We sell parts and kits to robotics schools, labs and hobby builders. They keep asking for a small tracked base that takes a useful load, so we need a tracked rover chassis kit with its motor driver.

1. Volume is 1,500 kits a year. Parts and labour should stay under 140 euros a kit.
2. It carries 8 kg on top over hard, level floors, and turns on the spot with that load for short spells.
3. At 12 V it reaches at least 0.5 m/s with the full load.
4. It has at least 20 mm under the hull, standing fully loaded, and crosses 15 mm door sills without grounding.
5. Users carry cameras. A 2 g jolt at full load must not end in a hard knock.
6. It stores in a bay 310 x 310 mm and 110 mm high, and weighs no more than 2 kg without battery.
7. Users bring a battery of 7.4 to 12 V on an XT60 lead, and a controller that gives PWM and direction for each side. The controller needs travel feedback from both tracks, to 5 mm or finer.
8. The driver has two channels of 10 A, as we also sell it for larger rovers.
9. A track jammed by a stone must not burn out a motor or its wiring.
10. Users fix boards and sensors of many makes on top and lead cables down into the hull.
11. It runs indoors and on dry ground with dust and grit, never in water. Wheels, motors and damaged track must be replaceable with common hand tools.
12. The maker is a sheet-metal and turned-parts shop. Its press tools take blanks up to 90 mm across, and its brake can't form a small square step. There is money for one injection mould.

## Design

**What the load asks**

I allow 1.8 kg for the rover, so with 8 kg on it the tracks carry 9.8 kg, or 96 N. On eight road wheels that is 12 N each. Turning on the spot is the hard case for the drive. With 135 mm of track on the floor, tracks 236 mm apart and a friction of 0.7, each track must pull 0.7 × 96 × 135 / 4 / 236 = 9.6 N.

**A hull that lets the motors step outward**

A tub folded from one sheet would save brackets. But the motors want to sit further out than the suspension does, and a wall can't be stepped once its top edge is folded to the deck. So I take a flat deck, two side plates and six angle brackets, all in 2 mm 5052. The side plates' inner faces are 156 mm apart. Counting only 60 mm of the deck's length across that span, 80 N gives 80 × 156 / 4 / 40 = 78 MPa, and 156 MPa at 2 g. The alloy yields near 190 MPa. On the same count 1.5 mm sheet would see 277 MPa.

Deck, side plates, belly panel and switch panel are too large for the press tools, so they are laser-cut and bent. Both side plates share one outline and are bent opposite ways. Brackets, arms and wheel discs are small and many, so they are stamped, which serves the cost aim.

**Driving the track**

A rubber belt would need a mould for a loop of nearly 590 mm. One small mould for a link does the same job, and a damaged stretch can be replaced. Each track has 64 acetal links of 9.2 mm pitch on 1.5 mm steel pins.

The sprocket has 14 teeth, so a turn lays 128.8 mm. I buy a 37 mm gearmotor with a 30:1 gearbox and Hall encoder: 366 rpm free, 293 rpm at its rated 0.1 N m, 0.44 N m stalled. The pitch radius is 20.7 mm, so turning on the spot takes 9.6 × 20.7 = 0.20 N m. That is twice the rating and under half the stall torque. Straight running at rated torque gives 9.7 N from both tracks, a tenth of the weight, at 0.63 m/s.

A separate sprocket shaft in its own bearings would be kinder to the gearbox, but adds a shaft, a coupling and two bearings a side. The cost aim decides for a hub straight on the motor shaft. Stall torque pulls the track with 21 N, 25.5 mm beyond the gearbox boss, which bends the 6 mm shaft to about 26 MPa. To keep that overhang short, the side plate's nose steps out by 8 mm; without the step it would be 33.5 mm. The whole plate can't move out, because the arm pivots' screw heads would then reach the wheels. The step slopes at 60°, as the brake can't form it square.

The sprocket is two toothed discs of 6061-T6 on four pillars. The hub's blind bore meets the shaft's end, which places the teeth in the links' windows, and a set screw bears on the flat.

**Eight wheels that give**

Rigid wheels would pass every jolt to the cameras. A torsion spring round each pivot would need wire of about 2.2 mm for 1 N m at 1,000 MPa, and would sit in the grit beside the track. I use a steel bell crank instead: 31 mm to the wheel, 11 mm to a pin that reaches through the side plate to a tension spring inside the hull. The pin's sleeve meets the ends of a slot, which limits the swing to 25°, or 13.1 mm at the wheel.

The spring has 1.6 mm wire, 8 mm outside, and ten coils: 25 N/mm. With the full load the arms stand 10° up, where 49 N on a 7.4 mm lever balances 12 N at the wheel. The hull has then sunk 5 mm. At the stop each wheel carries 33 N, 261 N in all, or 2.7 times the loaded weight.

The wheel stands well outboard of its arm, so the arm needs a long bearing. A brass hub 13.5 mm long swings on a greased steel bush.

Road wheels and idlers share one disc, two to a wheel, with a flanged 5 × 10 × 4 bearing in each. Pillars of 18 mm set the discs apart, as in the sprockets, so teeth and wheels run in line and the links' guide horns pass between both. The idler's stub axle clamps in a slot with 5.5 mm of travel. That changes the loop by about 10 mm, just over a link, so I leave out a sprung tensioner.

**Power and leads**

The driver has two transistor bridges. It hangs under the deck on standoffs, parts down, with the belly panel as its shield. I draw it a second time beside the chassis, as packed; a kit holds one.

A panel under the deck's tail carries the XT60 plug, a 4 A slow fuse, the main switch and a ten-way socket for the controller. That socket takes the drive signals and brings out both encoders. Each motor's lead has a resettable fuse that holds 0.75 A and opens from 1.5 A. A stalled motor draws about 2.9 A at 12 V, which its 3 A plug bears until the fuse opens. With both motors alike, the right one's plug would point down and its leads would hang under the hull. So that motor's encoder board is soldered on half a turn round, and its two motor wires are swapped in the plug to keep its direction. The sloping nose leaves 16 mm above this plug, enough for leads of 2 mm to turn aft at a radius of 5 mm. Spare motors for the right side are supplied the same way. Three clips hold the leads under the deck, two of them between the bracket nuts.

**Building it and getting back in**

Standoffs and studs go into the deck first. The middle brackets are fitted before the outer ones, while a spanner has room. Motors go in before sprockets, which cover their screws. A sprocket disc turned by 90° on its four pillars is half a tooth out, so the two rows must be sighted in line. Arms, springs and idlers follow, then the electrics and the belly panel. The tracks close last, with one pin each. For service, four screws release the belly panel and open the way to the driver's terminals.

**Check against the brief**

- Cost: not costed; parts and labour have to be priced against the 140 euros before release. Stamped small parts, one link mould, shared wheel discs and sprockets straight on the motors serve it.
- 8 kg: met for strength in the deck. Turning on the spot is to be tested, as I assumed the friction. It draws about 0.20 / 0.44 × 2.9 = 1.3 A a motor, above what its fuse holds, so it is for short spells only. At 7.4 V the motor stalls at about 0.44 × 7.4 / 12 = 0.27 N m, so the turn must be tested there too; if it fails, the gearbox needs a higher ratio.
- Speed: 0.63 m/s at rated torque. Track drag has to be measured, so to be tested.
- Clearance: met, with 26 mm under the hull standing loaded and 17.9 mm on the stops. With its plug pointing down, the right motor's leads would loop about 5 mm lower and keep only about 13 mm on the stops, where a 15 mm sill could catch them; so both plugs point up. The arms' wheel ends stay 18.8 mm up, and on the stops their pivot ends keep 16.8 mm. The pull that a sill asks at full load has still to be worked out.
- 2 g jolt: not shown. With the weight centred over the road wheels, the stops are reached at 2.7 g. About 13 mm fore or aft of that, the end wheels reach them at 2 g. There is no damper, so the rover may bob, and a sudden 2 g can peak near 3 × 96 = 288 N, past the stops' 261 N. They need rubber buffers. On the count above, the deck would see 3 × 78 = 234 MPa at that peak, past its yield, so its strength has to be worked out more closely, and the deck stiffened if it falls short.
- Bay: met. It is 277 mm wide over the pin heads, up to 273 mm long with the idlers right back, and 99 mm high over the deck screws.
- Mass: to be weighed. The pieces add up to nearly 2 kg, more than the 1.8 kg I allowed, which would raise the loads by about 2%. If it weighs over 2 kg, aluminium pillars in place of brass save about 50 g.
- Battery and controller: met. One pulse per motor turn would already be 128.8 / 30 = 4.3 mm.
- Driver at 10 A: missed for both channels at once, as they share supply terminals rated 10 A. Before release the supply needs a terminal of its own for 2 × 10 = 20 A, with copper to match, which may make the board larger and dearer. The choice of terminal, the width of its copper and the board's size have still to be worked out. The model doesn't have this change yet: it still shows the shared supply terminals. The heat of one channel at 10 A is to be tested. This rover's own fuses and leads are for its small motors.
- Jammed track: the fuses should open in about 8 s at 12 V and 40 s at 7.4 V; to be tested.
- Boards and cables: met for cables, with a 23 mm hole. For boards there is a spread of holes from 2.5 to 6 mm, but common boards' patterns must still be checked against it and missing holes added. The driver lies 12 mm below that hole, so leads must turn there.
- Dust and tools: hand tools suffice. The motors and encoders are unsealed and the hull is open at its ends, so wear in grit is to be tested.

Four weak spots stay open. The gearbox's plain bush takes the whole track pull; its maker must confirm that side load, or the sprocket needs its own bearings. The side plate's tail is unbraced, so the idler leans a little under the track's pull; the lean has to be worked out, and the tail braced if the track runs off. The full load slackens each track by about half a link; should it jump teeth, it needs a sprung tensioner. The wheels roll over the tooth windows and dip about 0.23 mm at each; if that shakes the cameras, longer pillars can set the discs beside the windows, with the links' guide horns moved outside the discs.

design.py (build123d, millimetres) builds the pieces and their assembly, and ends with product, the parts list, where each made piece names the folder of its shop programs. Its other words: bodies: what moves as one, the first standing still; joins: how the copies of a body hold; joints: a tree, each at 0 in the pose drawn; stops: copies that meet at the end of a range; loops: pins that close a linkage; couples: gears, screws, belts and cables; rolls: how it runs on the floor; springs: their two ends; cables: drawn only; order: each copy with the way it comes from, and how far; show: about six seconds of the product at work; along: threaded on before the wire is fixed; beside: lies by the product; carries: the load of its use; yearly: how many are made in a year; spec: the ratings, loads, sizes and flows of such a product; drives: what moves each axis; tools: tool points with their payload; tolerances: datums, sizes and fits that matter, by piece. Part 1 of 2:

FILE: design.py
from functools import cache
from math import acos, asin, atan2, cos, degrees, dist, hypot, pi, radians, sin, sqrt, tan

from build123d import *


# The nose, with the motors, is at -x. Sizes named _Y hold on both sides; pairs are (x, z).
SHEET = 2
BEND_R = 2
EDGE = 0.3  # lead-in chamfers
SIDES = (-1, 1)
SPACING = 45  # of brackets, arms and spring anchors
M2_HOLE, M3_HOLE, M4_HOLE, M5_HOLE = 2.2, 3.4, 4.2, 5.5
FINE_M3_HOLE = 3.2

# Track
TRACK_Y, TRACK_W = 118, 40
LINKS, LINK_PITCH, LINK_FLEX = 64, 9.2, 60
KNUCKLE_R, KNUCKLE_GAP = 1.8, 0.3
KNUCKLE_EDGES = (1.7, 5, 8.3, 11.7, 15.8)  # from the middle, where one hinge's knuckles give way to the other's
WEB_TOP = 0.2
RIB_H, RIB_END, RIB_DRAFT, RIB_RUN_OUT = 3.5, 4, 0.2, 3
WINDOW_LEAD = 0.8
HORN_Y, HORN_DEPTH = 7.2, 6.3
HORN_ROOT, HORN_TIP = (4.2, 1.8), (1.6, 1.2)
PIN_D, PIN_L, PIN_HEAD_D, PIN_HEAD_H = 1.5, 39.5, 2.4, 0.5
PIN_KNURL_D, PIN_KNURL = 1.65, 3  # the pin grips by this band alone, whose ridges bite into the knuckle
PIN_CLOSE, PIN_FREE, PIN_LEAD = 1.55, 1.75, 0.2
PIN_KNURL_LIMITS, PIN_CLOSE_LIMITS = (0, 0.04), (-0.03, 0.06)  # the knurl grips in the widest bore, and the shank passes the narrowest
PIN_BORES = ((0, PIN_CLOSE), (LINK_PITCH - 0.12, PIN_FREE))  # the free bore is set in by the pin's play, so a taut track keeps its pitch
TRACK_START = -0.45  # the first hinge lies so many teeth past the top of the sprocket
TRACK_LEAD, IDLER_PLAY = 3, 0.2  # the ground run stays flat so far beyond the end wheels; room round the idler

# Road wheels and idlers
WHEEL_D = 38
PILLAR_L, PILLAR_R = 18, 9
WINDOW_R, WINDOW_SIDE, WINDOW_END = 12.4, (3.6, 7), (7.6, 1.8)  # the oval's corners: half diagonal, radius
WHEEL_TURNS = (47, 90, 62, 60, 95)
BEARING_BORE, BEARING_D, BEARING_W, BEARING_FLANGE_D, BEARING_FLANGE_T = 5, 10, 4, 11.6, 0.8  # MF105ZZ
BEARING_RACE_D, BEARING_SEAT = 6.6, 9.99  # a light press that leaves the balls their play; flange and axle hold the bearing in
AXLE_D, AXLE_LAND_D, AXLE_LAND, AXLE_JOURNAL, AXLE_FLOAT = 7, 6.4, 0.3, 4.97, 0.4
AXLE_TAPPED = {3: (2.5, 7.5, 9.5), 4: (3.3, 9, 11.5)}  # tap drill, depth tapped, depth drilled
AXLE_FOOT, IDLER_FOOT, FOOT_T = 10, 14, 3  # across flats: the hexagon foot takes a spanner and the axle's tilting moment
AXLE_PILOT_D, AXLE_PILOT_L, AXLE_HOLE = 5.9, 1.7, 6  # locates a road wheel's axle in its arm
IDLER_TRAVEL = 5.5  # of its slot, which takes up a whole link of slack
DISC_IN_Y = TRACK_Y - PILLAR_L / 2 - SHEET
DISC_OUT_Y = TRACK_Y + PILLAR_L / 2
AXLE_SEAT_Y = DISC_IN_Y - BEARING_FLANGE_T
AXLE_END_Y = DISC_OUT_Y + SHEET + BEARING_FLANGE_T + AXLE_FLOAT
WHEEL_Z = RIB_H + KNUCKLE_R + WHEEL_D / 2
IDLER = (120.3, 54)  # leaves the track's top run a slight sag

# Sprockets
SPROCKET = (-99, 52)
TEETH = 14
PITCH_R = LINK_PITCH / 2 / sin(pi / TEETH)
TOOTH_ARC = 2 * pi * PITCH_R / TEETH
ROOT_R, TIP_R = 18.2, 22.5
TOOTH_ROOT, TOOTH_PITCH_W, TOOTH_TIP = 4.4, 2.7, 1
HUB_PCD = 16
HUB_D, HUB_L, HUB_PILOT_D, HUB_PILOT_L, HUB_PILOT_PLAY = 24, 9, 10, 2, 0.2
HUB_BORE, HUB_SET_D, HUB_SET_TURN = 6.02, 4, 45

# Side plates
PLATE_Y, JOGGLE, JOGGLE_X = 78, 8, -67
JOGGLE_ANGLE = 60  # a square joggle would strike the brake's die
PLATE_OUT_Y, MOTOR_Y = PLATE_Y + SHEET, PLATE_Y + JOGGLE
PLATE_BOTTOM, PLATE_TOP, PLATE_NOSE, PLATE_TAIL = 31, 85, -114, 135
NOSE_CUT, TAIL_CUT, PLATE_CORNER_R = 15, 19, 9

# Suspension
ARM_L, ARM_DROOP = 31, 25
ARM_SWING, CRANK_L = 25, 11
CRANK = (-CRANK_L * sin(radians(ARM_SWING / 2)), CRANK_L * cos(radians(ARM_SWING / 2)))  # the spring pin swings evenly about the upright
ARM_AXLE_R, ARM_PIVOT_R, ARM_CRANK_R = 5.5, 7.5, 5
ARM_REACH = (-ARM_L * cos(radians(ARM_DROOP)), -ARM_L * sin(radians(ARM_DROOP)))
ARM_POST = (-11, -7)  # a spare screw and nut in the arm
PIVOTS = [(-27 + SPACING * k, WHEEL_Z - ARM_REACH[1]) for k in range(4)]
WHEELS = [(x + ARM_REACH[0], WHEEL_Z) for x, _ in PIVOTS]
ANCHORS = [(-57 + SPACING * k, 78) for k in range(4)]
BUSH_D, BUSH_FOOT, BUSH_JOURNAL, ARM_FLOAT = 12, 1.5, 6.94, 0.3
ARM_HUB_D, ARM_HUB_BODY, ARM_HUB_L, ARM_HUB_BORE = 13, 6.5, 13.5, 7
ARM_HUB_THREAD, ARM_HUB_PITCH, ARM_HUB_NUT, ARM_BORE = 10, 0.75, (12, 2), 10.1
BUSH_L = BUSH_FOOT + ARM_HUB_L + ARM_FLOAT
ARM_Y = PLATE_OUT_Y + BUSH_FOOT + ARM_FLOAT / 2 + ARM_HUB_BODY
SLEEVE_D, SLEEVE_L, STOP_SLOT_W = 6, 12, 7
# The spring gives 25 N/mm: 20 N as drawn and 106 N at the stop, which is 4 N and 33 N at the wheel. The full payload asks 12 N, so it
# takes 5 of the wheels' 13 mm of travel, and slackens the track by half a link.
SPRING_Y, SPRING_WIRE, SPRING_D, SPRING_COILS, SPRING_PRELOAD, HOOK_ROOM = 71.2, 1.6, 8, 10, 0.8, 2
SPRING_SPAN = dist(ANCHORS[0], (PIVOTS[0][0] + CRANK[0], PIVOTS[0][1] + CRANK[1]))
SPRING_L = SPRING_SPAN + 3 + SPRING_WIRE  # over the hooks, which lie round M3 screws

# Deck and brackets
DECK_Z, DECK_W, DECK_TAIL, DECK_CORNER_R = 94, 180, 133, 10
DECK_BEND_X, NOSE_ANGLE, NOSE_L = -92.5, 30, 34
NOSE_CORNER, NOSE_CORNER_R, NOTCH_W, NOTCH_DEPTH = 10, 12, 36, 10
VENT_FROM, VENT_TO, VENT_W, VENT_STEP = (17.3, 41.5), (10.5, 60), 3.2, 6.3  # down the nose, across
NOSE_HOLES = [(17, -15.5), (19.5, 0), (17, 15.5)]
BEND_SLOT_Y, BEND_SLOT_L, BEND_SLOT_W = 64.5, 13, 3.2
BRACKET_X = [-25 + SPACING * k for k in range(3)]
BRACKET_W, BRACKET_LEG, BRACKET_HOLES = 17, 39.5, (13, 31.5)  # from the outer corner
DECK_HOLE_PAIRS = {  # diameter: (x, y), on both sides of the middle
    2.5: [(-46.5, 24.5), (-11, 41.5), (-11, 56), (8, 41.5), (8, 56), (22, 21.5), (26, 20.5), (77.5, 53.5), (127.5, 40.5)],
    3: [(-84, 32), (-73.5, 32), (-50.5, 75.5), (-45.5, 29), (-43.5, 20), (-46, 6), (-40.5, 6.5), (-34, 6), (-20.5, 21.5), (-13.5, 23), (-11, 13.5),
        (31, 22.5), (38.5, 18.5), (44.5, 73.5), (76.5, 45.5), (123.5, 75), (125, 53), (128, 45), (129.5, 12.5)],
    4: [(-1, 34.5), (36.5, 34.5), (73, 33.5), (110.5, 34.5)],
    6: [(100, 70.5)],
}
DECK_SINGLE_HOLES = {
    2.5: [(-34, 0), (39.5, 41.5), (76, 41), (123.5, 40)],
    3: [(-69, 6.5), (-39, 51), (0, 52), (36, 0), (50, 46.5), (49.5, 85), (76, -19), (86.5, 41), (89.5, 65), (109, -73), (125, -19), (126, 64), (129.5, 0)],
    4: [(-69, -11)],
    5: [(17.5, 0)],
    23: [(-18.5, 0)],
}
UNDER_DECK = DECK_Z - SHEET
STUD_D, STUD_L = 3, 10  # M3 clinch studs, flush with the deck's top
NOSE_SLOT = (-82, 0, 10, 6, 0)  # ends two thicknesses short of the bend
DECK_SLOTS = [NOSE_SLOT, (61, -21, 24, 8, 90), (61, 21, 24, 8, 90), (100.5, 54.5, 21, 9, 0), (94.5, -33, 25, 13, 0)]  # x, y, length, width, turn

# Belly panel
BELLY_X, BELLY_L, BELLY_W = -5, 112, 139
TAB_W, TAB_H, TAB_HOLE_Z, TAB_R = 20, 22, 16, 3
TAB_X = (BELLY_L - TAB_W) / 2
ELL_CORNER, ELL_ENDS, ELL_W, ELL_R = (43.5, 55), (8.5, 21), 7.5, 3
STRAP_SLOTS, STRAP_SLOT_W = [(33, 27), (27, 13)], 3  # from the middle, length
BELLY_HOLE_X, BELLY_HOLE_Y = 48.5, 61
TABS = [(BELLY_X + end * TAB_X, PLATE_BOTTOM + TAB_HOLE_Z) for end in SIDES]
CLINCH_HOLE, CLINCH_SHANK, CLINCH_D, CLINCH_H = 4.2, 0.9, 6.3, 1.5  # M3 clinch nuts and standoffs

# Gearmotor: 37 mm spur gearbox, six M3 on a circle of 31, D shaft of 6
GEARBOX_D, GEARBOX_L, GEARBOX_PCD, SHAFT_OFFSET, GEAR_RATIO = 36.8, 22, 31, 7, 30
BOSS_D, BOSS_H, SHAFT_D, SHAFT_L, SHAFT_FLAT, SHAFT_FLAT_L = 12, 6.5, 6, 15.5, 5.4, 12
CAN_D, CAN_L, CAN_WALL, CAP_L, CAP_KEY = 33, 22.5, 1, 3, 3.5
ENCODER_D, ENCODER_GAP, MAGNET_D, MAGNET_T, ROTOR_SHAFT = 31, 1, 15, 3.5, 2
SOCKET_L, SOCKET_W, SOCKET_H, SOCKET_R, SOCKET_TURN = 17.4, 7, 6.1, 13.5, 75  # JST XH, side entry
SOCKET_WAYS, SOCKET_PITCH, SOCKET_WALL, SOCKET_FLOOR = 6, 2.5, 0.85, 1.5
ARMATURE_D, ARMATURE_L, OUTPUT_GEAR_D, PINION_D, GEAR_W = 21, 12, 9, 4, 4
HUB_DEPTH = MOTOR_Y + BOSS_H + SHAFT_L - (DISC_IN_Y - HUB_L)  # the shaft's end meets the floor of the hub's bore, which sets the teeth in the track's windows
PCB = 1.6
CAP_Z = -GEARBOX_L - CAN_L
ENCODER_Z = CAP_Z - CAP_L - ENCODER_GAP - PCB

# Two-channel driver
BOARD_L, BOARD_W, BOARD_R, BOARD_HOLES = 84.5, 62, 3, (78.5, 56)
TERMINAL_X, TERMINAL_PITCH, TERMINAL_POLES, TERMINAL_DRILL = -37.5, 5.08, 6, 1.3
TERMINAL_FRONT, TERMINAL_BACK, TERMINAL_H, TERMINAL_WIRE_Z = 4, 3.6, 10, 3.6
SIGNAL_X, SIGNAL_PITCH, SIGNAL_WAYS, SIGNAL_DRILL, SIGNAL_W, SIGNAL_H = 38.5, 2.54, 5, 1.2, 5.6, 13  # KK 2510
BULK_CAN, BULK_X, RAIL_CAN, RAIL_X = (10, 10.5), (-24, -9), (6.3, 5.8), (14.6, 29.5)  # electrolytic capacitors
BOARD_X, STANDOFF_L = -33.5, 14  # it hangs under the deck, parts down, and the belly panel shields it
BOARD_Z = DECK_Z - STANDOFF_L
BOARD_POSTS = [(BOARD_X + a * BOARD_HOLES[1] / 2, b * BOARD_HOLES[0] / 2) for a in SIDES for b in SIDES]
LOOSE_BOARD = (-53, -232)  # the driver as it is sold, beside the chassis

# Switch panel, which hangs from the deck's tail edge, behind the battery
PANEL_X, PANEL_ENDS, PANEL_H, PANEL_GAP, PANEL_ROW = 132, (-59, 77), 29, 5, 17
PANEL_FEET, FOOT_W, FOOT_L, FOOT_HOLE_X = (-29, 31, 70), 14, 17, 12
PANEL_STUDS = [(PANEL_X - SHEET - FOOT_HOLE_X, y) for y in PANEL_FEET]
PORT_Y, SWITCH_Y, FUSE_Y, XT60_Y = -46, -7, 18, 57  # a finger's room round both plugs
XT60_BODY, XT60_FLANGE, XT60_HOLES = (15.6, 8.1, 16), (34, 12, 3), 25  # XT60E-M
SWITCH_RIM, SWITCH_CUT, SWITCH_DEPTH, SWITCH_TABS, SWITCH_TAB_L = (21, 15, 2), (19.2, 13), 12.5, (0, 7), 7.5
ROCKER_Z, ROCKER_TILT = 1, 10
FUSE_THREAD, FUSE_THREAD_L, FUSE_FLANGE, FUSE_NUT, FUSE_DEPTH, FUSE_TAG = 12, 9.5, (15, 2), (14, 2), 22, 5  # M12 x 1
PORT_THREAD, PORT_FLANGE, PORT_NUT, PORT_BORE = 16, (19, 2.5), (18, 2), 13.2  # GX16, M16 x 1
PORT_FRONT, PORT_BACK, PORT_CUP, PORT_PIN_D = 11.5, 7.5, 4.5, 1
PORT_PINS = ((8, 8.6), (2, 3))  # count, circle

# P-clips that hold the leads under the deck, and the resettable fuse in each motor's lead
CLIP_BORE, CLIP_W, CLIP_T, CLIP_HOLE, CLIP_REACH, CLIP_END = 5, 10, 1.2, 4.4, 10, 15
CLIP_X, CLIP_Y, LANE_X = 44, 56, -69  # two lead aft between the brackets' nuts, one across the hull behind the motors
CLIPS = [((CLIP_X, side * CLIP_Y), (0, -side)) for side in SIDES] + [((LANE_X, 0), (1, 0))]  # place of the leads, way to the stud
CLIP_STUDS = [(x + CLIP_REACH * a, y + CLIP_REACH * b) for (x, y), (a, b) in CLIPS]
GUARD_D, GUARD_T, GUARD_L, GUARD_NECK = 11, 4, 22, 2.6

UP = (Align.CENTER, Align.CENTER, Align.MIN)
DOWN = (Align.CENTER, Align.CENTER, Align.MAX)


def polar(r, angle):
    return r * cos(radians(angle)), r * sin(radians(angle))


def rounded_polygon(corners):
    """A face through corners (x, y) or (x, y, radius)."""
    with BuildSketch() as shape:
        Polygon(*[c[:2] for c in corners], align=None)
        for x, y, r in (c for c in corners if len(c) > 2):
            fillet(shape.vertices().sort_by_distance((x, y, 0))[0], r)
    return shape.sketch


# ---------------------------------------------------------------- frame

BEND_SETBACK = (BEND_R + SHEET) * tan(radians(NOSE_ANGLE / 2))


def deck_plan():
    """The level part of the deck, from the bend to the tail."""
    front, half = DECK_BEND_X + BEND_SETBACK, DECK_W / 2
    with BuildSketch() as plan:
        add(rounded_polygon([(front, -half), (DECK_TAIL, -half, DECK_CORNER_R), (DECK_TAIL, half, DECK_CORNER_R), (front, half)]))
        with Locations([(x, side * (PLATE_Y - hole)) for x in BRACKET_X for hole in BRACKET_HOLES for side in SIDES]):
            Circle(M5_HOLE / 2, mode=Mode.SUBTRACT)
        for d, places in DECK_HOLE_PAIRS.items():
            with Locations([(x, side * y) for x, y in places for side in SIDES]):
                Circle(d / 2, mode=Mode.SUBTRACT)
        for d, places in DECK_SINGLE_HOLES.items():
            with Locations(places):
                Circle(d / 2, mode=Mode.SUBTRACT)
        for x, y, length, width, turn in DECK_SLOTS:
            with Locations((x, y)):
                SlotOverall(length, width, turn, mode=Mode.SUBTRACT)
        for d, spots in ((CLINCH_HOLE, BOARD_POSTS), (STUD_D, PANEL_STUDS + CLIP_STUDS)):  # for the electrics
            with Locations(spots):
                Circle(d / 2, mode=Mode.SUBTRACT)
    return plan.sketch


def nose_plan():
    """The sloping nose; -x runs down the slope from the corner of the bend."""
    half, notch = DECK_W / 2, NOTCH_W / 2
    edge = [(-BEND_SETBACK, half), (NOSE_CORNER - NOSE_L, half, NOSE_CORNER_R), (-NOSE_L, half - NOSE_CORNER, 3), (-NOSE_L, notch, 1), (NOTCH_DEPTH - NOSE_L, notch, 1)]
    with BuildSketch() as plan:
        add(rounded_polygon(edge + [(x, -y, *r) for x, y, *r in edge[::-1]]))
        for side in SIDES:
            a, b = (Vector(-down, side * across) for down, across in (VENT_FROM, VENT_TO))
            with Locations([(-VENT_STEP * k, 0) for k in range(3)]):
                SlotCenterPoint((a + b) / 2, b, VENT_W, mode=Mode.SUBTRACT)
        with Locations([(-down, across) for down, across in NOSE_HOLES]):
            Circle(FINE_M3_HOLE / 2, mode=Mode.SUBTRACT)
    return plan.sketch


def make_deck():
    """Its top is z = 0."""
    corner, front = (DECK_BEND_X, 0, 0), DECK_BEND_X + BEND_SETBACK
    with BuildPart() as deck:
        extrude(deck_plan(), -SHEET, dir=(0, 0, 1))
        with BuildSketch(Plane.YZ.offset(front)):
            Rectangle(DECK_W, SHEET, align=(Align.CENTER, Align.MAX))
        revolve(axis=Axis((front, 0, -SHEET - BEND_R), (0, -1, 0)), revolution_arc=NOSE_ANGLE)
        slope = Plane(Location(corner, (0, -NOSE_ANGLE, 0)))
        extrude(slope * nose_plan(), -SHEET, dir=slope.z_dir)
        with BuildSketch(Plane(Location(corner, (0, -NOSE_ANGLE / 2, 0)))):
            with GridLocations(1, 2 * BEND_SLOT_Y, 1, 2):
                SlotOverall(BEND_SLOT_L, BEND_SLOT_W, 90)
        extrude(amount=-1.5 * SHEET, taper=NOSE_ANGLE / 2, mode=Mode.SUBTRACT)  # the bend spreads the slots on its outside
    return deck.part


def side_outline():
    """The side plate as seen from the side, with all its holes."""
    r, motor = PLATE_CORNER_R, (SPROCKET[0] + SHAFT_OFFSET, SPROCKET[1])
    with BuildSketch() as outline:
        add(rounded_polygon([(PLATE_NOSE + NOSE_CUT, PLATE_BOTTOM, r), (PLATE_TAIL - TAIL_CUT, PLATE_BOTTOM, r), (PLATE_TAIL, PLATE_BOTTOM + TAIL_CUT, r), (PLATE_TAIL, PLATE_TOP - TAIL_CUT, r),
                             (PLATE_TAIL - TAIL_CUT, PLATE_TOP, r), (PLATE_NOSE + NOSE_CUT, PLATE_TOP, r), (PLATE_NOSE, PLATE_TOP - NOSE_CUT, r), (PLATE_NOSE, PLATE_BOTTOM + NOSE_CUT, r)]))
        with Locations(SPROCKET):
            Circle(BOSS_D / 2 + 0.15, mode=Mode.SUBTRACT)
        with Locations(motor), PolarLocations(GEARBOX_PCD / 2, 6, 30):
            Circle(FINE_M3_HOLE / 2, mode=Mode.SUBTRACT)
        with Locations([(x, UNDER_DECK - hole) for x in BRACKET_X for hole in BRACKET_HOLES]):
            Circle(M5_HOLE / 2, mode=Mode.SUBTRACT)
        with Locations(*ANCHORS, *TABS):
            Circle(M3_HOLE / 2, mode=Mode.SUBTRACT)
        with Locations((IDLER[0] + IDLER_TRAVEL / 2, IDLER[1])):
            SlotCenterToCenter(IDLER_TRAVEL, M4_HOLE, mode=Mode.SUBTRACT)
        with Locations(PIVOTS):
            Circle(M4_HOLE / 2, mode=Mode.SUBTRACT)
            half = ARM_SWING / 2 - degrees((STOP_SLOT_W - SLEEVE_D) / 2 / CRANK_L)  # the slot's ends stop the sleeve on the arm's spring pin
            SlotArc(Edge.make_circle(CRANK_L, start_angle=90 - half, end_angle=90 + half), STOP_SLOT_W, mode=Mode.SUBTRACT)
    return outline.sketch


@cache
def make_right_side_plate():
    """The plate at +y, as it stands in the chassis; its nose is joggled out to carry the motor."""
    fore, aft = (JOGGLE_X + way * JOGGLE / 2 / tan(radians(JOGGLE_ANGLE)) for way in SIDES)
    mitre, inner, outer = SHEET / 2 * tan(radians(JOGGLE_ANGLE / 2)), BEND_R, BEND_R + SHEET
    with BuildPart() as plate:
        with BuildSketch(Plane.XY.offset(PLATE_BOTTOM)):
            add(rounded_polygon([(PLATE_NOSE, MOTOR_Y), (fore - mitre, MOTOR_Y, inner), (aft - mitre, PLATE_Y, outer), (PLATE_TAIL, PLATE_Y),
                                 (PLATE_TAIL, PLATE_OUT_Y), (aft + mitre, PLATE_OUT_Y, inner), (fore + mitre, MOTOR_Y + SHEET, outer), (PLATE_NOSE, MOTOR_Y + SHEET)]))
        extrude(amount=PLATE_TOP - PLATE_BOTTOM)
        extrude(Plane.XZ * side_outline(), 2 * PLATE_Y, dir=(0, 1, 0), mode=Mode.INTERSECT)
    return plate.part


def make_left_side_plate():
    return mirror(make_right_side_plate(), Plane.XZ)


def bracket_leg():
    """One leg, from the outer corner along x."""
    with BuildSketch() as leg:
        Rectangle(BRACKET_LEG - BRACKET_W / 2, BRACKET_W, align=(Align.MIN, Align.CENTER))
        with Locations((BRACKET_LEG - BRACKET_W / 2, 0)):
            Circle(BRACKET_W / 2)
        with Locations([(hole, 0) for hole in BRACKET_HOLES]):
            Circle(M5_HOLE / 2, mode=Mode.SUBTRACT)
    return leg.sketch


def make_bracket():
    """The legs run along +x and +z from the outer corner."""
    with BuildPart() as bracket:
        extrude(bracket_leg(), SHEET)
        extrude(Plane((0, 0, 0), (0, 0, 1), (1, 0, 0)) * bracket_leg(), SHEET)
        corner = bracket.edges().filter_by(Axis.Y)
        fillet(corner.sort_by_distance((SHEET, 0, SHEET))[0], BEND_R)
        fillet(bracket.edges().filter_by(Axis.Y).sort_by_distance((0, 0, 0))[0], BEND_R + SHEET)
    return bracket.part


def belly_openings():
    """The belly panel's L-shaped windows, strap slots and holes."""
    (x, y), (end_x, end_y), r = ELL_CORNER, ELL_ENDS, ELL_R
    with BuildSketch() as openings:
        add(rounded_polygon([(x, y, 2 * r), (end_x, y, r), (end_x, y - ELL_W, r), (x - ELL_W, y - ELL_W, 2 * r), (x - ELL_W, end_y, r), (x, end_y, r)]))
        mirror(about=Plane.XZ)
        mirror(about=Plane.YZ)
        for place, length in STRAP_SLOTS:
            with PolarLocations(place, 4):
                SlotOverall(length, STRAP_SLOT_W, 90)
        with GridLocations(2 * BELLY_HOLE_X, BELLY_HOLE_Y, 2, 3):
            Circle(FINE_M3_HOLE / 2)
    return openings.sketch


def make_belly_panel():
    """Its underside is z = 0; four tabs stand up inside the side plates."""
    with BuildPart() as belly:
        with BuildSketch():
            Rectangle(BELLY_L, BELLY_W)
            with GridLocations(2 * TAB_X, 1, 2, 1):
                Rectangle(TAB_W, 2 * PLATE_Y)
            add(belly_openings(), mode=Mode.SUBTRACT)
        extrude(amount=SHEET)
        with GridLocations(2 * TAB_X, 2 * PLATE_Y - SHEET, 2, 2):
            Box(TAB_W, SHEET, TAB_H, align=UP)
        along = lambda y, z: [e for e in belly.edges().filter_by(Axis.X) if dist((abs(e.center().Y), e.center().Z), (y, z)) < 0.01]
        fillet(along(PLATE_Y - SHEET, SHEET), BEND_R)
        fillet(along(PLATE_Y, 0), BEND_R + SHEET)
        fillet(belly.edges().filter_by(Axis.Y).group_by(Axis.Z)[-1], TAB_R)
        with BuildSketch(Plane.XZ), Locations((0, TAB_HOLE_Z)), GridLocations(2 * TAB_X, 1, 2, 1):
            Circle(CLINCH_HOLE / 2)
        extrude(amount=PLATE_Y, both=True, mode=Mode.SUBTRACT)
    return belly.part


def panel_face():
    """The upright of the switch panel, with its cut-outs; heights count from the deck."""
    (left, right), r = PANEL_ENDS, TAB_R
    with BuildSketch() as face:
        add(rounded_polygon([(left, PANEL_GAP, r), (right, PANEL_GAP), (right, PANEL_H, r), (left, PANEL_H, r)]))
        with Locations((0, PANEL_ROW)):
            with Locations((SWITCH_Y, 0)):
                Rectangle(SWITCH_CUT[0] + 0.2, SWITCH_CUT[1], mode=Mode.SUBTRACT)  # longer, as the switch asks in a panel of 2 mm
            for y, d in ((FUSE_Y, FUSE_THREAD), (PORT_Y, PORT_THREAD)):
                with Locations((y, 0)):
                    Circle(d / 2 + 0.1, mode=Mode.SUBTRACT)
            with Locations((XT60_Y, 0)):
                RectangleRounded(XT60_BODY[0] + 0.6, XT60_BODY[1] + 0.6, 0.5, mode=Mode.SUBTRACT)
                with GridLocations(XT60_HOLES, 1, 2, 1):
                    Circle(FINE_M3_HOLE / 2, mode=Mode.SUBTRACT)
    return face.sketch


def make_switch_panel():
    """Its back is x = 0; three feet lie on z = 0, which is the deck's underside."""
    foot = rounded_polygon([(-SHEET, 0, BEND_R + SHEET), (FOOT_L, 0), (FOOT_L, SHEET), (0, SHEET, BEND_R), (0, PANEL_GAP), (-SHEET, PANEL_GAP)])
    with BuildPart() as panel:
        extrude(Plane.YZ * panel_face(), SHEET, dir=(-1, 0, 0))
        for y in PANEL_FEET:
            extrude(Plane.XZ.offset(-y) * foot, FOOT_W / 2, both=True)
            with Locations((FOOT_HOLE_X, y, 0)):
                Cylinder(M3_HOLE / 2, SHEET, align=UP, mode=Mode.SUBTRACT)
    return panel.part


# ---------------------------------------------------------------- suspension and wheels

def arm_corners():
    """The arm's outline as a triangle with round corners about its pivot, spring pin and axle."""
    eyes = [((0, 0), ARM_PIVOT_R), (CRANK, ARM_CRANK_R), (ARM_REACH, ARM_AXLE_R)]
    normals = [atan2(b[1] - a[1], b[0] - a[0]) - acos((ra - rb) / dist(a, b)) for (a, ra), (b, rb) in zip(eyes, eyes[1:] + eyes[:1])]
    corners = []
    for ((x, y), r), before, after in zip(eyes, normals[-1:] + normals, normals):
        half = (after - before) % (2 * pi) / 2
        corners.append((x + r / cos(half) * cos(before + half), y + r / cos(half) * sin(before + half), r))
    return corners


def make_swing_arm():
    """A bell crank about its pivot: the wheel ahead and below, the spring pin above."""
    with BuildPart() as arm:
        with BuildSketch():
            add(rounded_polygon(arm_corners()))
            Circle(ARM_BORE / 2, mode=Mode.SUBTRACT)
            with Locations(ARM_REACH):
                Circle(AXLE_HOLE / 2, mode=Mode.SUBTRACT)
            with Locations(ARM_POST, CRANK):
                Circle(FINE_M3_HOLE / 2, mode=Mode.SUBTRACT)
        extrude(amount=SHEET)
    return arm.part


def make_arm_hub():
    """The arm's long bearing; a thin nut clamps the arm to its shoulder."""
    with BuildPart() as hub:
        Cylinder(ARM_HUB_D / 2, ARM_HUB_BODY, align=UP)
        Cylinder(ARM_HUB_THREAD / 2, ARM_HUB_L, align=UP)
        Cylinder(ARM_HUB_BORE / 2, ARM_HUB_L, align=UP, mode=Mode.SUBTRACT)
        ends = hub.edges().filter_by(GeomType.CIRCLE).group_by(Axis.Z)
        chamfer(ends[0] + ends[-1], EDGE)
    return hub.part


def make_pivot_bush():
    """Clamped to the side plate; the arm's greased hub swings on its journal, between its foot and a thick washer."""
    with BuildPart() as bush:
        Cylinder(BUSH_D / 2, BUSH_FOOT, align=UP)
        Cylinder(BUSH_JOURNAL / 2, BUSH_L, align=UP)
        ends = bush.edges().filter_by(GeomType.CIRCLE).group_by(Axis.Z)
        chamfer(ends[0] + ends[-1], EDGE)
        Cylinder(M4_HOLE / 2, BUSH_L, align=UP, mode=Mode.SUBTRACT)
    return bush.part


def make_spring():
    """A long hook at each end; coils and hooks' shanks are drawn as a tube and the open hooks as rings"""
    r = (SPRING_D - SPRING_WIRE) / 2
    with BuildPart() as spring:
        with Locations((0, 0, r), (0, 0, SPRING_L - r)):
            Torus(r, SPRING_WIRE / 2, rotation=(90, 0, 0))
        Box(2 * SPRING_D, SPRING_D, SPRING_L, align=UP, mode=Mode.INTERSECT)  # its length counts to the middle of the wire
        with BuildSketch(Plane.XY.offset(SPRING_L / 2)):
            Circle(SPRING_D / 2)
            Circle(SPRING_D / 2 - SPRING_WIRE, mode=Mode.SUBTRACT)
        extrude(amount=SPRING_L / 2 - 2 * r + SPRING_WIRE / 2, both=True)
    return spring.part


def window_corners():
    """A disc's oval window, as a rhombus with round corners."""
    (across, side_r), (along, end_r) = WINDOW_SIDE, WINDOW_END
    return [(WINDOW_R + across, 0, side_r), (WINDOW_R, along, end_r), (WINDOW_R - across, 0, side_r), (WINDOW_R, -along, end_r)]


def make_wheel_disc():
    with BuildPart() as disc:
        with BuildSketch():
            Circle(WHEEL_D / 2)
            Circle(BEARING_SEAT / 2, mode=Mode.SUBTRACT)
            with PolarLocations(PILLAR_R, 3):
                Circle(M2_HOLE / 2, mode=Mode.SUBTRACT)
            with PolarLocations(0, 3, 60):
                add(rounded_polygon(window_corners()), mode=Mode.SUBTRACT)
        extrude(amount=SHEET)
    return disc.part


def axle(foot_y, flats, pilot=0):
    """A stub axle of hexagon bar from its foot at foot_y, tapped at both ends; its land touches the inner ring only."""
    seat, length = AXLE_SEAT_Y - foot_y, AXLE_END_Y - foot_y
    with BuildPart() as stub:
        with BuildSketch():
            RegularPolygon(flats / 2, 6, major_radius=False)
        extrude(amount=FOOT_T)
        Cylinder(AXLE_D / 2, seat - AXLE_LAND, align=UP)
        with Locations((0, 0, seat - AXLE_LAND)):
            Cone(AXLE_D / 2, AXLE_LAND_D / 2, AXLE_LAND, align=UP)
        Cylinder(AXLE_JOURNAL / 2, length, align=UP)
        chamfer(stub.edges().group_by(Axis.Z)[-1], EDGE)
        if pilot:
            Cylinder(AXLE_PILOT_D / 2, pilot, align=DOWN)
            chamfer(stub.edges().group_by(Axis.Z)[0], EDGE)
        for end, d in ((Plane.XY.offset(-pilot), 4), (Plane((0, 0, length), z_dir=(0, 0, -1)), 3)):
            drill, tapped, drilled = AXLE_TAPPED[d]
            with Locations(end):
                Cylinder(d / 2, tapped, align=UP, mode=Mode.SUBTRACT)
                Cylinder(drill / 2, drilled, align=UP, mode=Mode.SUBTRACT)
    return stub.part


def make_wheel_axle():
    return axle(ARM_Y + SHEET, AXLE_FOOT, AXLE_PILOT_L)


def make_idler_axle():
    return axle(PLATE_OUT_Y, IDLER_FOOT)


# ---------------------------------------------------------------- sprockets and track

TOOTH_X = (RIB_END + LINK_PITCH - KNUCKLE_R) / 2  # the middle of a link's window


def sprocket_outline():
    with BuildSketch() as outline:
        Circle(ROOT_R)
        with BuildSketch(mode=Mode.PRIVATE) as tooth:
            with BuildLine():
                foot = ROOT_R - 0.5
                for hand in SIDES:
                    ThreePointArc((foot, hand * (TOOTH_ROOT / 2 + 0.3)), (PITCH_R - 0.5, hand * TOOTH_PITCH_W / 2), (TIP_R, hand * TOOTH_TIP / 2))
                Line((TIP_R, -TOOTH_TIP / 2), (TIP_R, TOOTH_TIP / 2))
                Line((foot, -TOOTH_ROOT / 2 - 0.3), (foot, TOOTH_ROOT / 2 + 0.3))
            make_face()
        with PolarLocations(0, TEETH):
            add(tooth.sketch)
        with PolarLocations(HUB_PCD / 2, 4):
            Circle(FINE_M3_HOLE / 2, mode=Mode.SUBTRACT)
    return outline.sketch


def make_outer_sprocket():
    with BuildPart() as disc:
        extrude(sprocket_outline(), SHEET)
    return disc.part


def make_inner_sprocket():
    with BuildPart() as disc:
        extrude(sprocket_outline(), SHEET)
        Hole((HUB_PILOT_D + HUB_PILOT_PLAY) / 2)
    return disc.part


def make_drive_hub():
    """A hub for the 6 mm D shaft, from its motor end: it is pushed home on the shaft's end, and a set screw bears on the flat."""
    with BuildPart() as hub:
        Cylinder(HUB_D / 2, HUB_L, align=UP)
        Cylinder(HUB_PILOT_D / 2, HUB_L + HUB_PILOT_L, align=UP)
        Cylinder(HUB_BORE / 2, HUB_DEPTH, align=UP, mode=Mode.SUBTRACT)
        ends = hub.edges().filter_by(GeomType.CIRCLE).group_by(Axis.Z)
        chamfer(ends[0] + ends[-1], EDGE)
        with PolarLocations(HUB_PCD / 2, 4):
            Cylinder(FINE_M3_HOLE / 2, HUB_L, align=UP, mode=Mode.SUBTRACT)
        with Locations(Plane((0, 0, HUB_L / 2), z_dir=(*polar(1, HUB_SET_TURN), 0))):
            Cylinder(HUB_SET_D / 2, HUB_D, align=UP, mode=Mode.SUBTRACT)
    return hub.part


def knuckle_bands():
    """(from, to) across the link for the knuckles that carry a link's pin, and for those that swing on the next."""
    edges = [-TRACK_W / 2 - KNUCKLE_GAP / 2, *(-e for e in KNUCKLE_EDGES[::-1]), *KNUCKLE_EDGES, TRACK_W / 2 + KNUCKLE_GAP / 2]
    bands = [(a + KNUCKLE_GAP / 2, b - KNUCKLE_GAP / 2) for a, b in zip(edges, edges[1:])]
    return bands[0::2], bands[1::2]


def link_body():
    """The link without its pin holes: hinges along y at x = 0 and one pitch on, the tread toward +z."""
    r, clear, half = KNUCKLE_R, KNUCKLE_R + KNUCKLE_GAP, TRACK_W / 2
    tight, free = knuckle_bands()
    with BuildPart() as link:
        with BuildSketch(Plane.XZ):  # web
            Polygon((clear, -r), (LINK_PITCH - clear, -r), (LINK_PITCH - clear, WEB_TOP), (clear, WEB_TOP), align=None)
        extrude(amount=half, both=True)
        with BuildSketch(Plane.XY.offset(WEB_TOP)), Locations(((clear + RIB_END) / 2, 0)):  # cross rib
            Rectangle(RIB_END - clear, TRACK_W - 1)
        with BuildSketch(Plane.XY.offset(RIB_H)), Locations(((clear + RIB_END) / 2, 0)):
            Rectangle(RIB_END - clear - 2 * RIB_DRAFT, TRACK_W - 1 - 2 * RIB_RUN_OUT)
        loft()
        for bands, hinge, root, top in ((tight, 0, (clear + RIB_END) / 2, r), (free, LINK_PITCH, RIB_END, WEB_TOP)):  # knuckles and their necks
            for a, b in bands:
                with BuildSketch(Plane.XZ.offset(-b)):
                    with Locations((hinge, 0)):
                        Circle(r)
                    with Locations((min(hinge, root), -r)):
                        Rectangle(abs(root - hinge), r + top, align=(Align.MIN, Align.MIN))
                extrude(amount=b - a)
        for side in SIDES:
            with BuildSketch(Plane.XY.offset(-r)), Locations((LINK_PITCH / 2, side * HORN_Y)):  # guide horn
                Rectangle(*HORN_ROOT)
            with BuildSketch(Plane.XY.offset(-HORN_DEPTH)), Locations((LINK_PITCH / 2, side * HORN_Y)):
                Rectangle(*HORN_TIP)
            loft()
        for a, b in (tight[1], tight[-2]):  # windows for the sprocket's teeth
            with BuildSketch(Plane.XZ.offset(-b - KNUCKLE_GAP)):
                Polygon((RIB_END - WINDOW_LEAD, -r), (LINK_PITCH, -r), (LINK_PITCH, WEB_TOP), (RIB_END, WEB_TOP), (RIB_END, 0), align=None)
            extrude(amount=b - a + 2 * KNUCKLE_GAP, mode=Mode.SUBTRACT)
    return link.part


def pin_mouths():
    """The lead-in at both ends of the bore that holds the pin."""
    with BuildPart() as mouths:
        with Locations([Plane((0, side * TRACK_W / 2, 0), z_dir=(0, -side, 0)) for side in SIDES]):
            Cone(PIN_CLOSE / 2 + PIN_LEAD, PIN_CLOSE / 2, PIN_LEAD, align=UP)
    return mouths.part


def make_track_link():
    with BuildPart() as link:
        add(link_body())
        for x, d in PIN_BORES:
            with Locations((x, 0, 0)):
                Cylinder(d / 2, TRACK_W, rotation=(90, 0, 0), mode=Mode.SUBTRACT)
        add(pin_mouths(), mode=Mode.SUBTRACT)
    return link.part


def make_track_pin():
    """It slides through the link; only the raised knurl under its head grips, in the outer knuckle."""
    with BuildPart() as pin:
        Cylinder(PIN_D / 2, PIN_L, align=DOWN)
        chamfer(pin.edges().group_by(Axis.Z)[0], EDGE)
        Cylinder(PIN_KNURL_D / 2, PIN_KNURL, align=DOWN)
        with Locations((0, 0, -PIN_KNURL)):
            Cone(PIN_D / 2, PIN_KNURL_D / 2, PIN_LEAD, align=DOWN)
        Cylinder(PIN_HEAD_D / 2, PIN_HEAD_H, align=UP)
    return pin.part


def track_path(s):
    """(x, z) and heading of the hinges' path, s from the top of the sprocket: down to the ground run and up round the idler."""
    r = hypot(WHEEL_D / 2 + KNUCKLE_R, LINK_PITCH / 2)
    z = RIB_H + r
    turns = [(SPROCKET, PITCH_R), ((WHEELS[0][0] - TRACK_LEAD, z), r), ((WHEELS[-1][0] + TRACK_LEAD, z), r), (IDLER, r + IDLER_PLAY)]
    heading = -pi
    for ((x, z), r), (to, to_r) in zip(turns, turns[1:] + turns[:1]):
        leaving = atan2(to[1] - z, to[0] - x) + asin((r - to_r) / dist((x, z), to)) if to != SPROCKET else 2 * pi
        arc, straight = r * (leaving - heading), sqrt(dist((x, z), to) ** 2 - (r - to_r) ** 2)
        if s < arc + straight:
            heading, on = heading + min(s, arc) / r, max(0, s - arc)
            return (x + r * sin(heading) + on * cos(heading), z - r * cos(heading) + on * sin(heading)), heading
        s, heading = s - arc - straight, leaving


def track_hinges(teeth=0):
    """(x, z) of each hinge once the sprocket has turned on by so many teeth; the top run sags and closes the loop."""
    passed = int(TRACK_START + teeth + 0.7)
    s = (TRACK_START + teeth - passed) * TOOTH_ARC
    hinges = [track_path(s)[0]]
    while track_path(s)[1] < radians(173):
        for _ in range(8):
            s += LINK_PITCH - dist(hinges[-1], track_path(s)[0])
        hinges.append(track_path(s)[0])
    (x, z), (to_x, to_z), count, low, high = hinges[-1], hinges[0], LINKS + 1 - len(hinges), 1e-6, 0.1
    for _ in range(40):
        sag = (low + high) / 2
        low, high = (sag, high) if LINK_PITCH * sin(count * sag / 2) / sin(sag / 2) > hypot(to_x - x, to_z - z) else (low, sag)
    heading = atan2(to_z - z, to_x - x) + (count - 1) * sag / 2
    for k in range(count - 1):
        x, z = x + LINK_PITCH * cos(heading - k * sag), z + LINK_PITCH * sin(heading - k * sag)
        hinges.append((x, z))
    return hinges[passed:] + hinges[:passed]


def track_bends(teeth=0):
    """Degrees by which the track bends inward at each hinge."""
    hinges = track_hinges(teeth)
    headings = [degrees(atan2(b[1] - a[1], b[0] - a[0])) for a, b in zip(hinges, hinges[1:] + hinges[:1])]
    return [(heading - headings[k - 1] + 180) % 360 - 180 for k, heading in enumerate(headings)]


# ---------------------------------------------------------------- driver board

TERMINAL_POLES_Y = [TERMINAL_PITCH * (k - (TERMINAL_POLES - 1) / 2) for k in range(TERMINAL_POLES)]  # M2B, M2A, minus, plus, M1A, M1B
LEG_L = 3.8  # of the connectors' solder pins


def make_driver_board():
    with BuildPart() as board:
        with BuildSketch():
            RectangleRounded(BOARD_L, BOARD_W, BOARD_R)
            with GridLocations(*BOARD_HOLES, 2, 2):
                Circle(FINE_M3_HOLE / 2, mode=Mode.SUBTRACT)
            with Locations([(TERMINAL_X, y) for y in TERMINAL_POLES_Y]):
                Circle(TERMINAL_DRILL / 2, mode=Mode.SUBTRACT)
            with Locations((SIGNAL_X, 0)), GridLocations(1, SIGNAL_PITCH, 1, SIGNAL_WAYS):
                Circle(SIGNAL_DRILL / 2, mode=Mode.SUBTRACT)
        extrude(amount=PCB)
    return board.part


# ---------------------------------------------------------------- bought parts

SOCKET_HEADS = {2: (3.8, 1.5), 3: (5.5, 2.5), 4: (7, 3), 5: (8.5, 4)}  # ISO 4762: head, key
NUTS = {3: (5.5, 2.4, 4), 4: (7, 3.2, 5), 5: (8, 3.7, 5)}  # ISO 10511 and DIN 985: across flats, height of the hexagon, height with the nylon ring
PAN_HEADS = {3: (5.6, 2.4), 4: (8, 3.1)}  # ISO 7045: across, high
WASHER, THICK_WASHER = (3.2, 7, 0.5), (4.3, 12, 1.6)  # ISO 7089 M3, DIN 7349 M4
SET_SCREW_L = 8
PILLAR_FLATS, PILLAR_THREAD = {2: 4, 3: 5.5}, 7


def make_socket_screw(d, length):
    head, key = SOCKET_HEADS[d]
    with BuildPart() as screw:
        Cylinder(head / 2, d, align=UP)
        chamfer(screw.edges().group_by(Axis.Z)[-1], d / 12)
        Cylinder(d / 2, length, align=DOWN)
        with BuildSketch(Plane.XY.offset(d)):
            RegularPolygon(key / 2, 6, major_radius=False)
        extrude(amount=-0.55 * d, mode=Mode.SUBTRACT)
    return screw.part


def make_pan_screw(d, length):
    head, high = PAN_HEADS[d]
    with BuildPart() as screw:
        Cylinder(head / 2, high, align=UP)
        fillet(screw.edges().group_by(Axis.Z)[-1], 0.55 * high)
        Cylinder(d / 2, length, align=DOWN)
        with Locations((0, 0, high)), PolarLocations(0, 2, angular_range=180):
            Box(d, d / 4, 0.6 * high, align=DOWN, mode=Mode.SUBTRACT)
    return screw.part


def make_set_screw():
    with BuildPart() as screw:
        Cylinder(HUB_SET_D / 2, SET_SCREW_L, align=DOWN)
        chamfer(screw.edges().group_by(Axis.Z)[0], 0.5)
        with BuildSketch():
            RegularPolygon(HUB_SET_D / 4, 6, major_radius=False)
        extrude(amount=-2.5, mode=Mode.SUBTRACT)
    return screw.part


def make_locknut(d):
    flats, high, with_ring = NUTS[d]
    with BuildPart() as nut:
        with BuildSketch():
            RegularPolygon(flats / 2, 6, major_radius=False)
        extrude(amount=high)
        Cylinder(0.47 * flats, with_ring, align=UP)
        Hole(d / 2)
    return nut.part


def make_washer(bore, d, high):
    """Also the sleeve of the spring pin."""
    with BuildPart() as washer:
        Cylinder(d / 2, high, align=UP)
        Hole(bore / 2)
    return washer.part


def make_pillar(d):
    with BuildPart() as pillar:
        with BuildSketch():
            RegularPolygon(PILLAR_FLATS[d] / 2, 6, major_radius=False, rotation=30)
        extrude(amount=PILLAR_L)
        with Locations((0, 0, 0), (0, 0, PILLAR_L - PILLAR_THREAD)):
            Cylinder(d / 2, PILLAR_THREAD, align=UP, mode=Mode.SUBTRACT)
    return pillar.part


def make_standoff():
    with BuildPart() as standoff:
        Cylinder(CLINCH_HOLE / 2, STANDOFF_L, align=UP)
        Hole(3 / 2)
    return standoff.part


def make_clinch_nut():
    with BuildPart() as nut:
        Cylinder(CLINCH_D / 2, CLINCH_H, align=UP)
        Cylinder(CLINCH_HOLE / 2, CLINCH_SHANK, align=DOWN)
        Hole(3 / 2)
    return nut.part


def make_stud():
    with BuildPart() as stud:
        Cylinder(STUD_D / 2, STUD_L, align=UP)
    return stud.part


def make_bearing_outer():
    """With its shields; the flange bears on z = 0."""
    with BuildPart() as ring:
        with Locations((0, 0, BEARING_FLANGE_T)):
            Cylinder(BEARING_FLANGE_D / 2, BEARING_FLANGE_T, align=DOWN)
            Cylinder(BEARING_D / 2, BEARING_W, align=DOWN)
        Hole(BEARING_RACE_D / 2 + 0.03)
        with Locations((0, 0, BEARING_FLANGE_T), (0, 0, BEARING_FLANGE_T - BEARING_W)):
            Cylinder(BEARING_D / 2 - 0.6, 0.6, mode=Mode.SUBTRACT)
    return ring.part


def make_bearing_inner():
    with BuildPart() as ring:
        with Locations((0, 0, BEARING_FLANGE_T)):
            Cylinder(BEARING_RACE_D / 2, BEARING_W, align=DOWN)
        Hole(BEARING_BORE / 2)
    return ring.part


# The gearmotor's parts share one origin: the output shaft's axis on the gearbox's face; the motor lies at +x and -z.
GEAR_Z = -5
MOTOR_HOLES = [(SHAFT_OFFSET + x, y) for x, y in (polar(GEARBOX_PCD / 2, 30 + 60 * k) for k in range(6))]
MOTOR_THREAD = 4
SOCKET_AT = Pos(SHAFT_OFFSET, 0, ENCODER_Z) * Rot(0, 0, SOCKET_TURN - 90) * Pos(0, SOCKET_R, 0)
PLUG_OUT, PLUG_GRIP = 2, 0.04
CAP_KEYS = [(SHAFT_OFFSET, side * CAN_D / 2, CAP_Z) for side in SIDES]


def make_gearbox():
    with BuildPart() as box:
        with Locations((SHAFT_OFFSET, 0, 0)):
            Cylinder(GEARBOX_D / 2, GEARBOX_L, align=DOWN)
        with BuildSketch(Plane.XY.offset(2 - GEARBOX_L)), Locations((SHAFT_OFFSET, 0)):  # seam between cup and back plate
            Circle(GEARBOX_D / 2 + 1)
            Circle(GEARBOX_D / 2 - 0.4, mode=Mode.SUBTRACT)
        extrude(amount=0.5, mode=Mode.SUBTRACT)
        Cylinder(BOSS_D / 2, BOSS_H, align=UP)
        chamfer(box.edges().group_by(Axis.Z)[-1], 1)
        with Locations((SHAFT_OFFSET, 0, GEAR_Z + 0.5)):  # room of the gear train
            Cylinder(GEARBOX_PCD / 2 - 2, GEARBOX_L + GEAR_Z - 2.5, align=DOWN, mode=Mode.SUBTRACT)
        with Locations((0, 0, GEAR_Z)):
            Cylinder(SHAFT_D / 2 + 0.03, 2 * BOSS_H, align=UP, mode=Mode.SUBTRACT)
        with Locations((SHAFT_OFFSET, 0, GEAR_Z)):
            Cylinder(ROTOR_SHAFT / 2 + 0.03, GEARBOX_L, align=DOWN, mode=Mode.SUBTRACT)
        with Locations(MOTOR_HOLES):
            Cylinder(3 / 2, MOTOR_THREAD, align=DOWN, mode=Mode.SUBTRACT)
    return box.part


def make_output_shaft():
    """With the last gear; its flat looks toward +x."""
    with BuildPart() as shaft:
        with Locations((0, 0, GEAR_Z)):
            Cylinder(SHAFT_D / 2, BOSS_H + SHAFT_L - GEAR_Z, align=UP)
            chamfer(shaft.edges().group_by(Axis.Z)[-1], 0.4)
            Cylinder(OUTPUT_GEAR_D / 2, GEAR_W, align=DOWN)
        with Locations((SHAFT_FLAT - SHAFT_D / 2, 0, BOSS_H + SHAFT_L)):
            Box(SHAFT_D, SHAFT_D, SHAFT_FLAT_L, align=(Align.MIN, Align.CENTER, Align.MAX), mode=Mode.SUBTRACT)
    return shaft.part


def make_motor_can():
    """With its two ferrite magnets."""
    with BuildPart() as can:
        with BuildSketch(Plane.XY.offset(CAP_Z + 6)), Locations((SHAFT_OFFSET, 0)):
            Circle(CAN_D / 2)
            Circle(ARMATURE_D / 2 + 0.5, mode=Mode.SUBTRACT)
            Rectangle(CAN_D, 8, mode=Mode.SUBTRACT)
        extrude(amount=ARMATURE_L + 2)
        with BuildSketch(Plane.XY.offset(CAP_Z)), Locations((SHAFT_OFFSET, 0)):
            Circle(CAN_D / 2)
            Circle(CAN_D / 2 - CAN_WALL, mode=Mode.SUBTRACT)
        extrude(amount=CAN_L)
        with Locations(CAP_KEYS):  # notches for the brush cap's keys
            Box(CAP_KEY, 3 * CAN_WALL, CAP_KEY, align=UP, mode=Mode.SUBTRACT)
    return can.part


def make_brush_cap():
    with BuildPart() as cap:
        with Locations(CAP_KEYS):
            Box(CAP_KEY, 3 * CAN_WALL, CAP_KEY, align=UP)
        with Locations((SHAFT_OFFSET, 0, CAP_Z)):
            Cylinder(CAN_D / 2, CAP_KEY, align=UP, mode=Mode.INTERSECT)
            Cylinder(CAN_D / 2, CAP_L, align=DOWN)
            Cylinder(5, CAP_L + ENCODER_GAP, align=DOWN)  # rear bearing
            with PolarLocations(6, 2):
                Box(5.6, 3, 4, align=UP)  # brush holders
            Hole(ROTOR_SHAFT / 2 + 0.03)
    return cap.part


def make_rotor():
    """Pinion, armature, commutator and the encoder's magnet on one shaft."""
    with BuildPart() as rotor:
        with Locations((SHAFT_OFFSET, 0, GEAR_Z)):
            Cylinder(PINION_D / 2, GEAR_W, align=DOWN)
            Cylinder(ROTOR_SHAFT / 2, GEAR_Z - ENCODER_Z + ENCODER_GAP + MAGNET_T + 0.3, align=DOWN)
        with Locations((SHAFT_OFFSET, 0, CAP_Z + 7)):
            Cylinder(ARMATURE_D / 2, ARMATURE_L, align=UP)
            Cylinder(3, 6.9, align=DOWN)
        with Locations((SHAFT_OFFSET, 0, ENCODER_Z - ENCODER_GAP)):
            Cylinder(MAGNET_D / 2, MAGNET_T, align=DOWN)
    return rotor.part

def make_encoder_board():
    with BuildPart() as board:
        with Locations((SHAFT_OFFSET, 0, ENCODER_Z)):
            Cylinder(ENCODER_D / 2, PCB, align=UP)
            Hole(ROTOR_SHAFT)
            with PolarLocations(MAGNET_D / 2 + 1.5, 2, SOCKET_TURN + 135, 180):  # Hall sensors, a quarter turn apart
                Box(1.5, 4, 4, align=DOWN)
    return board.part


def make_motor_tags():
    """The motor's two terminals and the socket's six bent legs, soldered through the encoder board."""
    with BuildPart() as tags:
        with Locations((SHAFT_OFFSET, 0, ENCODER_Z)), PolarLocations(12.5, 2, SOCKET_TURN + 90):
            Box(2, 4, 1.5, align=DOWN)
        fillet(tags.edges().group_by(Axis.Z)[0], 0.7)
        with Locations(SOCKET_AT * Pos(0, -SOCKET_W / 2, 0)), GridLocations(SOCKET_PITCH, 1, SOCKET_WAYS, 1):
            with Locations((0, -1.3, 0)):
                Box(0.64, 0.64, SOCKET_H / 2, align=DOWN)
            with Locations((0, 0, -SOCKET_H / 2)):
                Box(0.64, 1.62, 0.64, align=(Align.CENTER, Align.MAX, Align.CENTER))
    return tags.part


def make_encoder_socket():
    """Its mouth looks away from the motor's axis."""
    with BuildPart() as socket:
        with Locations(SOCKET_AT * Pos(0, 0, -SOCKET_H / 2)):
            Box(SOCKET_L, SOCKET_W, SOCKET_H)
            with Locations((0, SOCKET_FLOOR, 0)):
                Box(SOCKET_L - 2 * SOCKET_WALL, SOCKET_W, SOCKET_H - 2 * SOCKET_WALL, mode=Mode.SUBTRACT)
            with Locations((0, SOCKET_W / 2, -SOCKET_H / 2)), GridLocations((SOCKET_WAYS - 1) * SOCKET_PITCH, 1, 2, 1):  # slots for the plug's keys
                Box(1, SOCKET_W, SOCKET_H / 2, mode=Mode.SUBTRACT)
    return socket.part


def make_motor_plug():
    with BuildPart() as plug:
        with Locations((0, SOCKET_FLOOR - SOCKET_W / 2, -SOCKET_H / 2)):
            Box(SOCKET_L - 2 * SOCKET_WALL, SOCKET_W - SOCKET_FLOOR + PLUG_OUT, SOCKET_H - 2 * SOCKET_WALL + PLUG_GRIP, align=(Align.CENTER, Align.MIN, Align.CENTER))
    return plug.part


def make_motor_guard():
    """A resettable fuse, soldered into a motor's lead and sleeved; the lead runs along x."""
    with BuildPart() as guard:
        Cylinder(GUARD_D / 2, GUARD_T)
        fillet(guard.edges().filter_by(GeomType.CIRCLE), GUARD_T / 8)
        Cylinder(GUARD_NECK / 2, GUARD_L, rotation=(0, 90, 0))
    return guard.part


def make_terminal_housing():
    """In the board's coordinates, standing on z = 0; the wires enter from -x."""
    front, back = TERMINAL_X - TERMINAL_FRONT, TERMINAL_X + TERMINAL_BACK
    with BuildPart() as housing:
        with BuildSketch(Plane.XZ):
            Polygon((front, 0), (back, 0), (back, 6.4), (back - 0.4, TERMINAL_H), (front + 1.4, TERMINAL_H), (front, 6.4), align=None)
        extrude(amount=TERMINAL_POLES * TERMINAL_PITCH / 2, both=True)
        with Locations([(TERMINAL_X, y, 1.2) for y in TERMINAL_POLES_Y]):
            with Locations((2.4, 0, 0)):
                Box(TERMINAL_FRONT + 2.4, 3.8, 5.2, align=(Align.MAX, Align.CENTER, Align.MIN), mode=Mode.SUBTRACT)
            Cylinder(1.85, TERMINAL_H, align=UP, mode=Mode.SUBTRACT)
            Cylinder(0.55, 2, align=DOWN, mode=Mode.SUBTRACT)
    return housing.part


def make_terminal_clamps():
    with BuildPart() as clamps:
        with Locations([(TERMINAL_X, y, 1.2) for y in TERMINAL_POLES_Y]):
            Box(4.8, 3.8, 5.2, align=UP)
            Cylinder(1.7, 8, align=UP)
            Cylinder(0.5, LEG_L + 1.2, align=DOWN)
            with Locations((0, 0, TERMINAL_WIRE_Z - 1.2)):
                Box(6, 2.4, 3.2, mode=Mode.SUBTRACT)
            with Locations((0, 0, 8)):
                Box(0.6, 4, 1.4, mode=Mode.SUBTRACT)
    return clamps.part


def make_signal_connector():
    """The header with its housing plugged on."""
    with BuildPart() as connector:
        with Locations((SIGNAL_X, 0, 0)):
            Box(SIGNAL_W, SIGNAL_WAYS * SIGNAL_PITCH + 0.8, SIGNAL_H, align=UP)
            chamfer(connector.edges().filter_by(Axis.Y).group_by(Axis.Z)[-1].sort_by(Axis.X)[-1], 1.2)
            with GridLocations(1, SIGNAL_PITCH, 1, SIGNAL_WAYS):
                Box(0.64, 0.64, LEG_L, align=DOWN)
                with Locations((-0.5, 0, SIGNAL_H)):
                    Box(3, 1.8, 3, align=DOWN, mode=Mode.SUBTRACT)
    return connector.part


def make_capacitor(d, high):
    with BuildPart() as can:
        Cylinder(d / 2, high, align=UP)
        fillet(can.edges().group_by(Axis.Z)[-1], d / 20)
        with Locations((0, 0, high / 4)):
            Torus(d / 2 + 0.3, 0.6, mode=Mode.SUBTRACT)  # crimp round the seal
        Box(d + 1.4, 0.8, 0.2, align=UP)  # solder tags
    return can.part


# The switch panel's parts seat on its face at z = 0, and are worked or plugged from +z.
def make_battery_plug():
    wide, high, long = XT60_BODY
    with BuildPart() as plug:
        with BuildSketch():
            SlotOverall(*XT60_FLANGE[:2])
            with GridLocations(XT60_HOLES, 1, 2, 1):
                Circle(FINE_M3_HOLE / 2, mode=Mode.SUBTRACT)
        extrude(amount=XT60_FLANGE[2])
        with BuildSketch(Plane.XY.offset(XT60_FLANGE[2])):
            RectangleRounded(wide, high, 0.5)
        extrude(amount=-long)
        with BuildSketch(Plane.XY.offset(XT60_FLANGE[2])) as mouth:
            Rectangle(wide - 2, high - 1.6)
            chamfer(mouth.vertices().group_by(Axis.X)[-1], 2)  # keys the battery's lead against reversal
            with GridLocations(7.2, 1, 2, 1):
                Circle(3.5 / 2, mode=Mode.SUBTRACT)
        extrude(amount=-long / 2, mode=Mode.SUBTRACT)
    return plug.part


def make_fuse_holder():
    """With its screw cap."""
    with BuildPart() as holder:
        Cylinder(FUSE_THREAD / 2 - 0.5, 10, align=UP)
        fillet(holder.edges().group_by(Axis.Z)[-1], 1)
        Cylinder(FUSE_FLANGE[0] / 2, FUSE_FLANGE[1], align=UP)
        Cylinder(FUSE_THREAD / 2, FUSE_THREAD_L, align=DOWN)
        Cylinder(FUSE_THREAD / 2 - 1, FUSE_DEPTH, align=DOWN)
        with Locations((0, 0, -FUSE_DEPTH)), GridLocations(6, 1, 2, 1):
            Box(0.5, 2.8, FUSE_TAG, align=DOWN)
    return holder.part


def make_port_shell():
    """Of the GX16 socket, whose flange lies behind the panel, on z = 0."""
    with BuildPart() as shell:
        Cylinder(PORT_THREAD / 2, PORT_FRONT, align=UP)
        chamfer(shell.edges().group_by(Axis.Z)[-1], 0.4)
        Cylinder(PORT_FLANGE[0] / 2, PORT_FLANGE[1], align=DOWN)
        Cylinder(PORT_THREAD / 2, PORT_BACK, align=DOWN)
        Hole(PORT_BORE / 2)
        with Locations((0, PORT_BORE / 2, 0)):  # the slot for the plug's key
            Box(2.2, 1.2, PORT_FRONT, align=UP, mode=Mode.SUBTRACT)
    return shell.part


PORT_PIN_PLACES = [polar(circle / 2, 360 / count * k) for count, circle in PORT_PINS for k in range(count)]


def make_port_insert():
    with BuildPart() as insert:
        with BuildSketch(Plane.XY.offset(-PORT_BACK)):
            Circle(PORT_BORE / 2)
            with Locations(PORT_PIN_PLACES):
                Circle(PORT_PIN_D / 2, mode=Mode.SUBTRACT)
        extrude(amount=PORT_BACK + 1)
    return insert.part


def make_port_pins():
    with BuildPart() as contacts:
        with Locations([(x, y, -PORT_BACK - PORT_CUP) for x, y in PORT_PIN_PLACES]):
            Cylinder(PORT_PIN_D / 2, PORT_CUP + PORT_BACK + PORT_FRONT - 2, align=UP)
            Cylinder(0.32 * PORT_PIN_D, PORT_CUP - 0.5, align=UP, mode=Mode.SUBTRACT)  # solder cups
        chamfer(contacts.edges().group_by(Axis.Z)[-1], 0.2 * PORT_PIN_D)
    return contacts.part
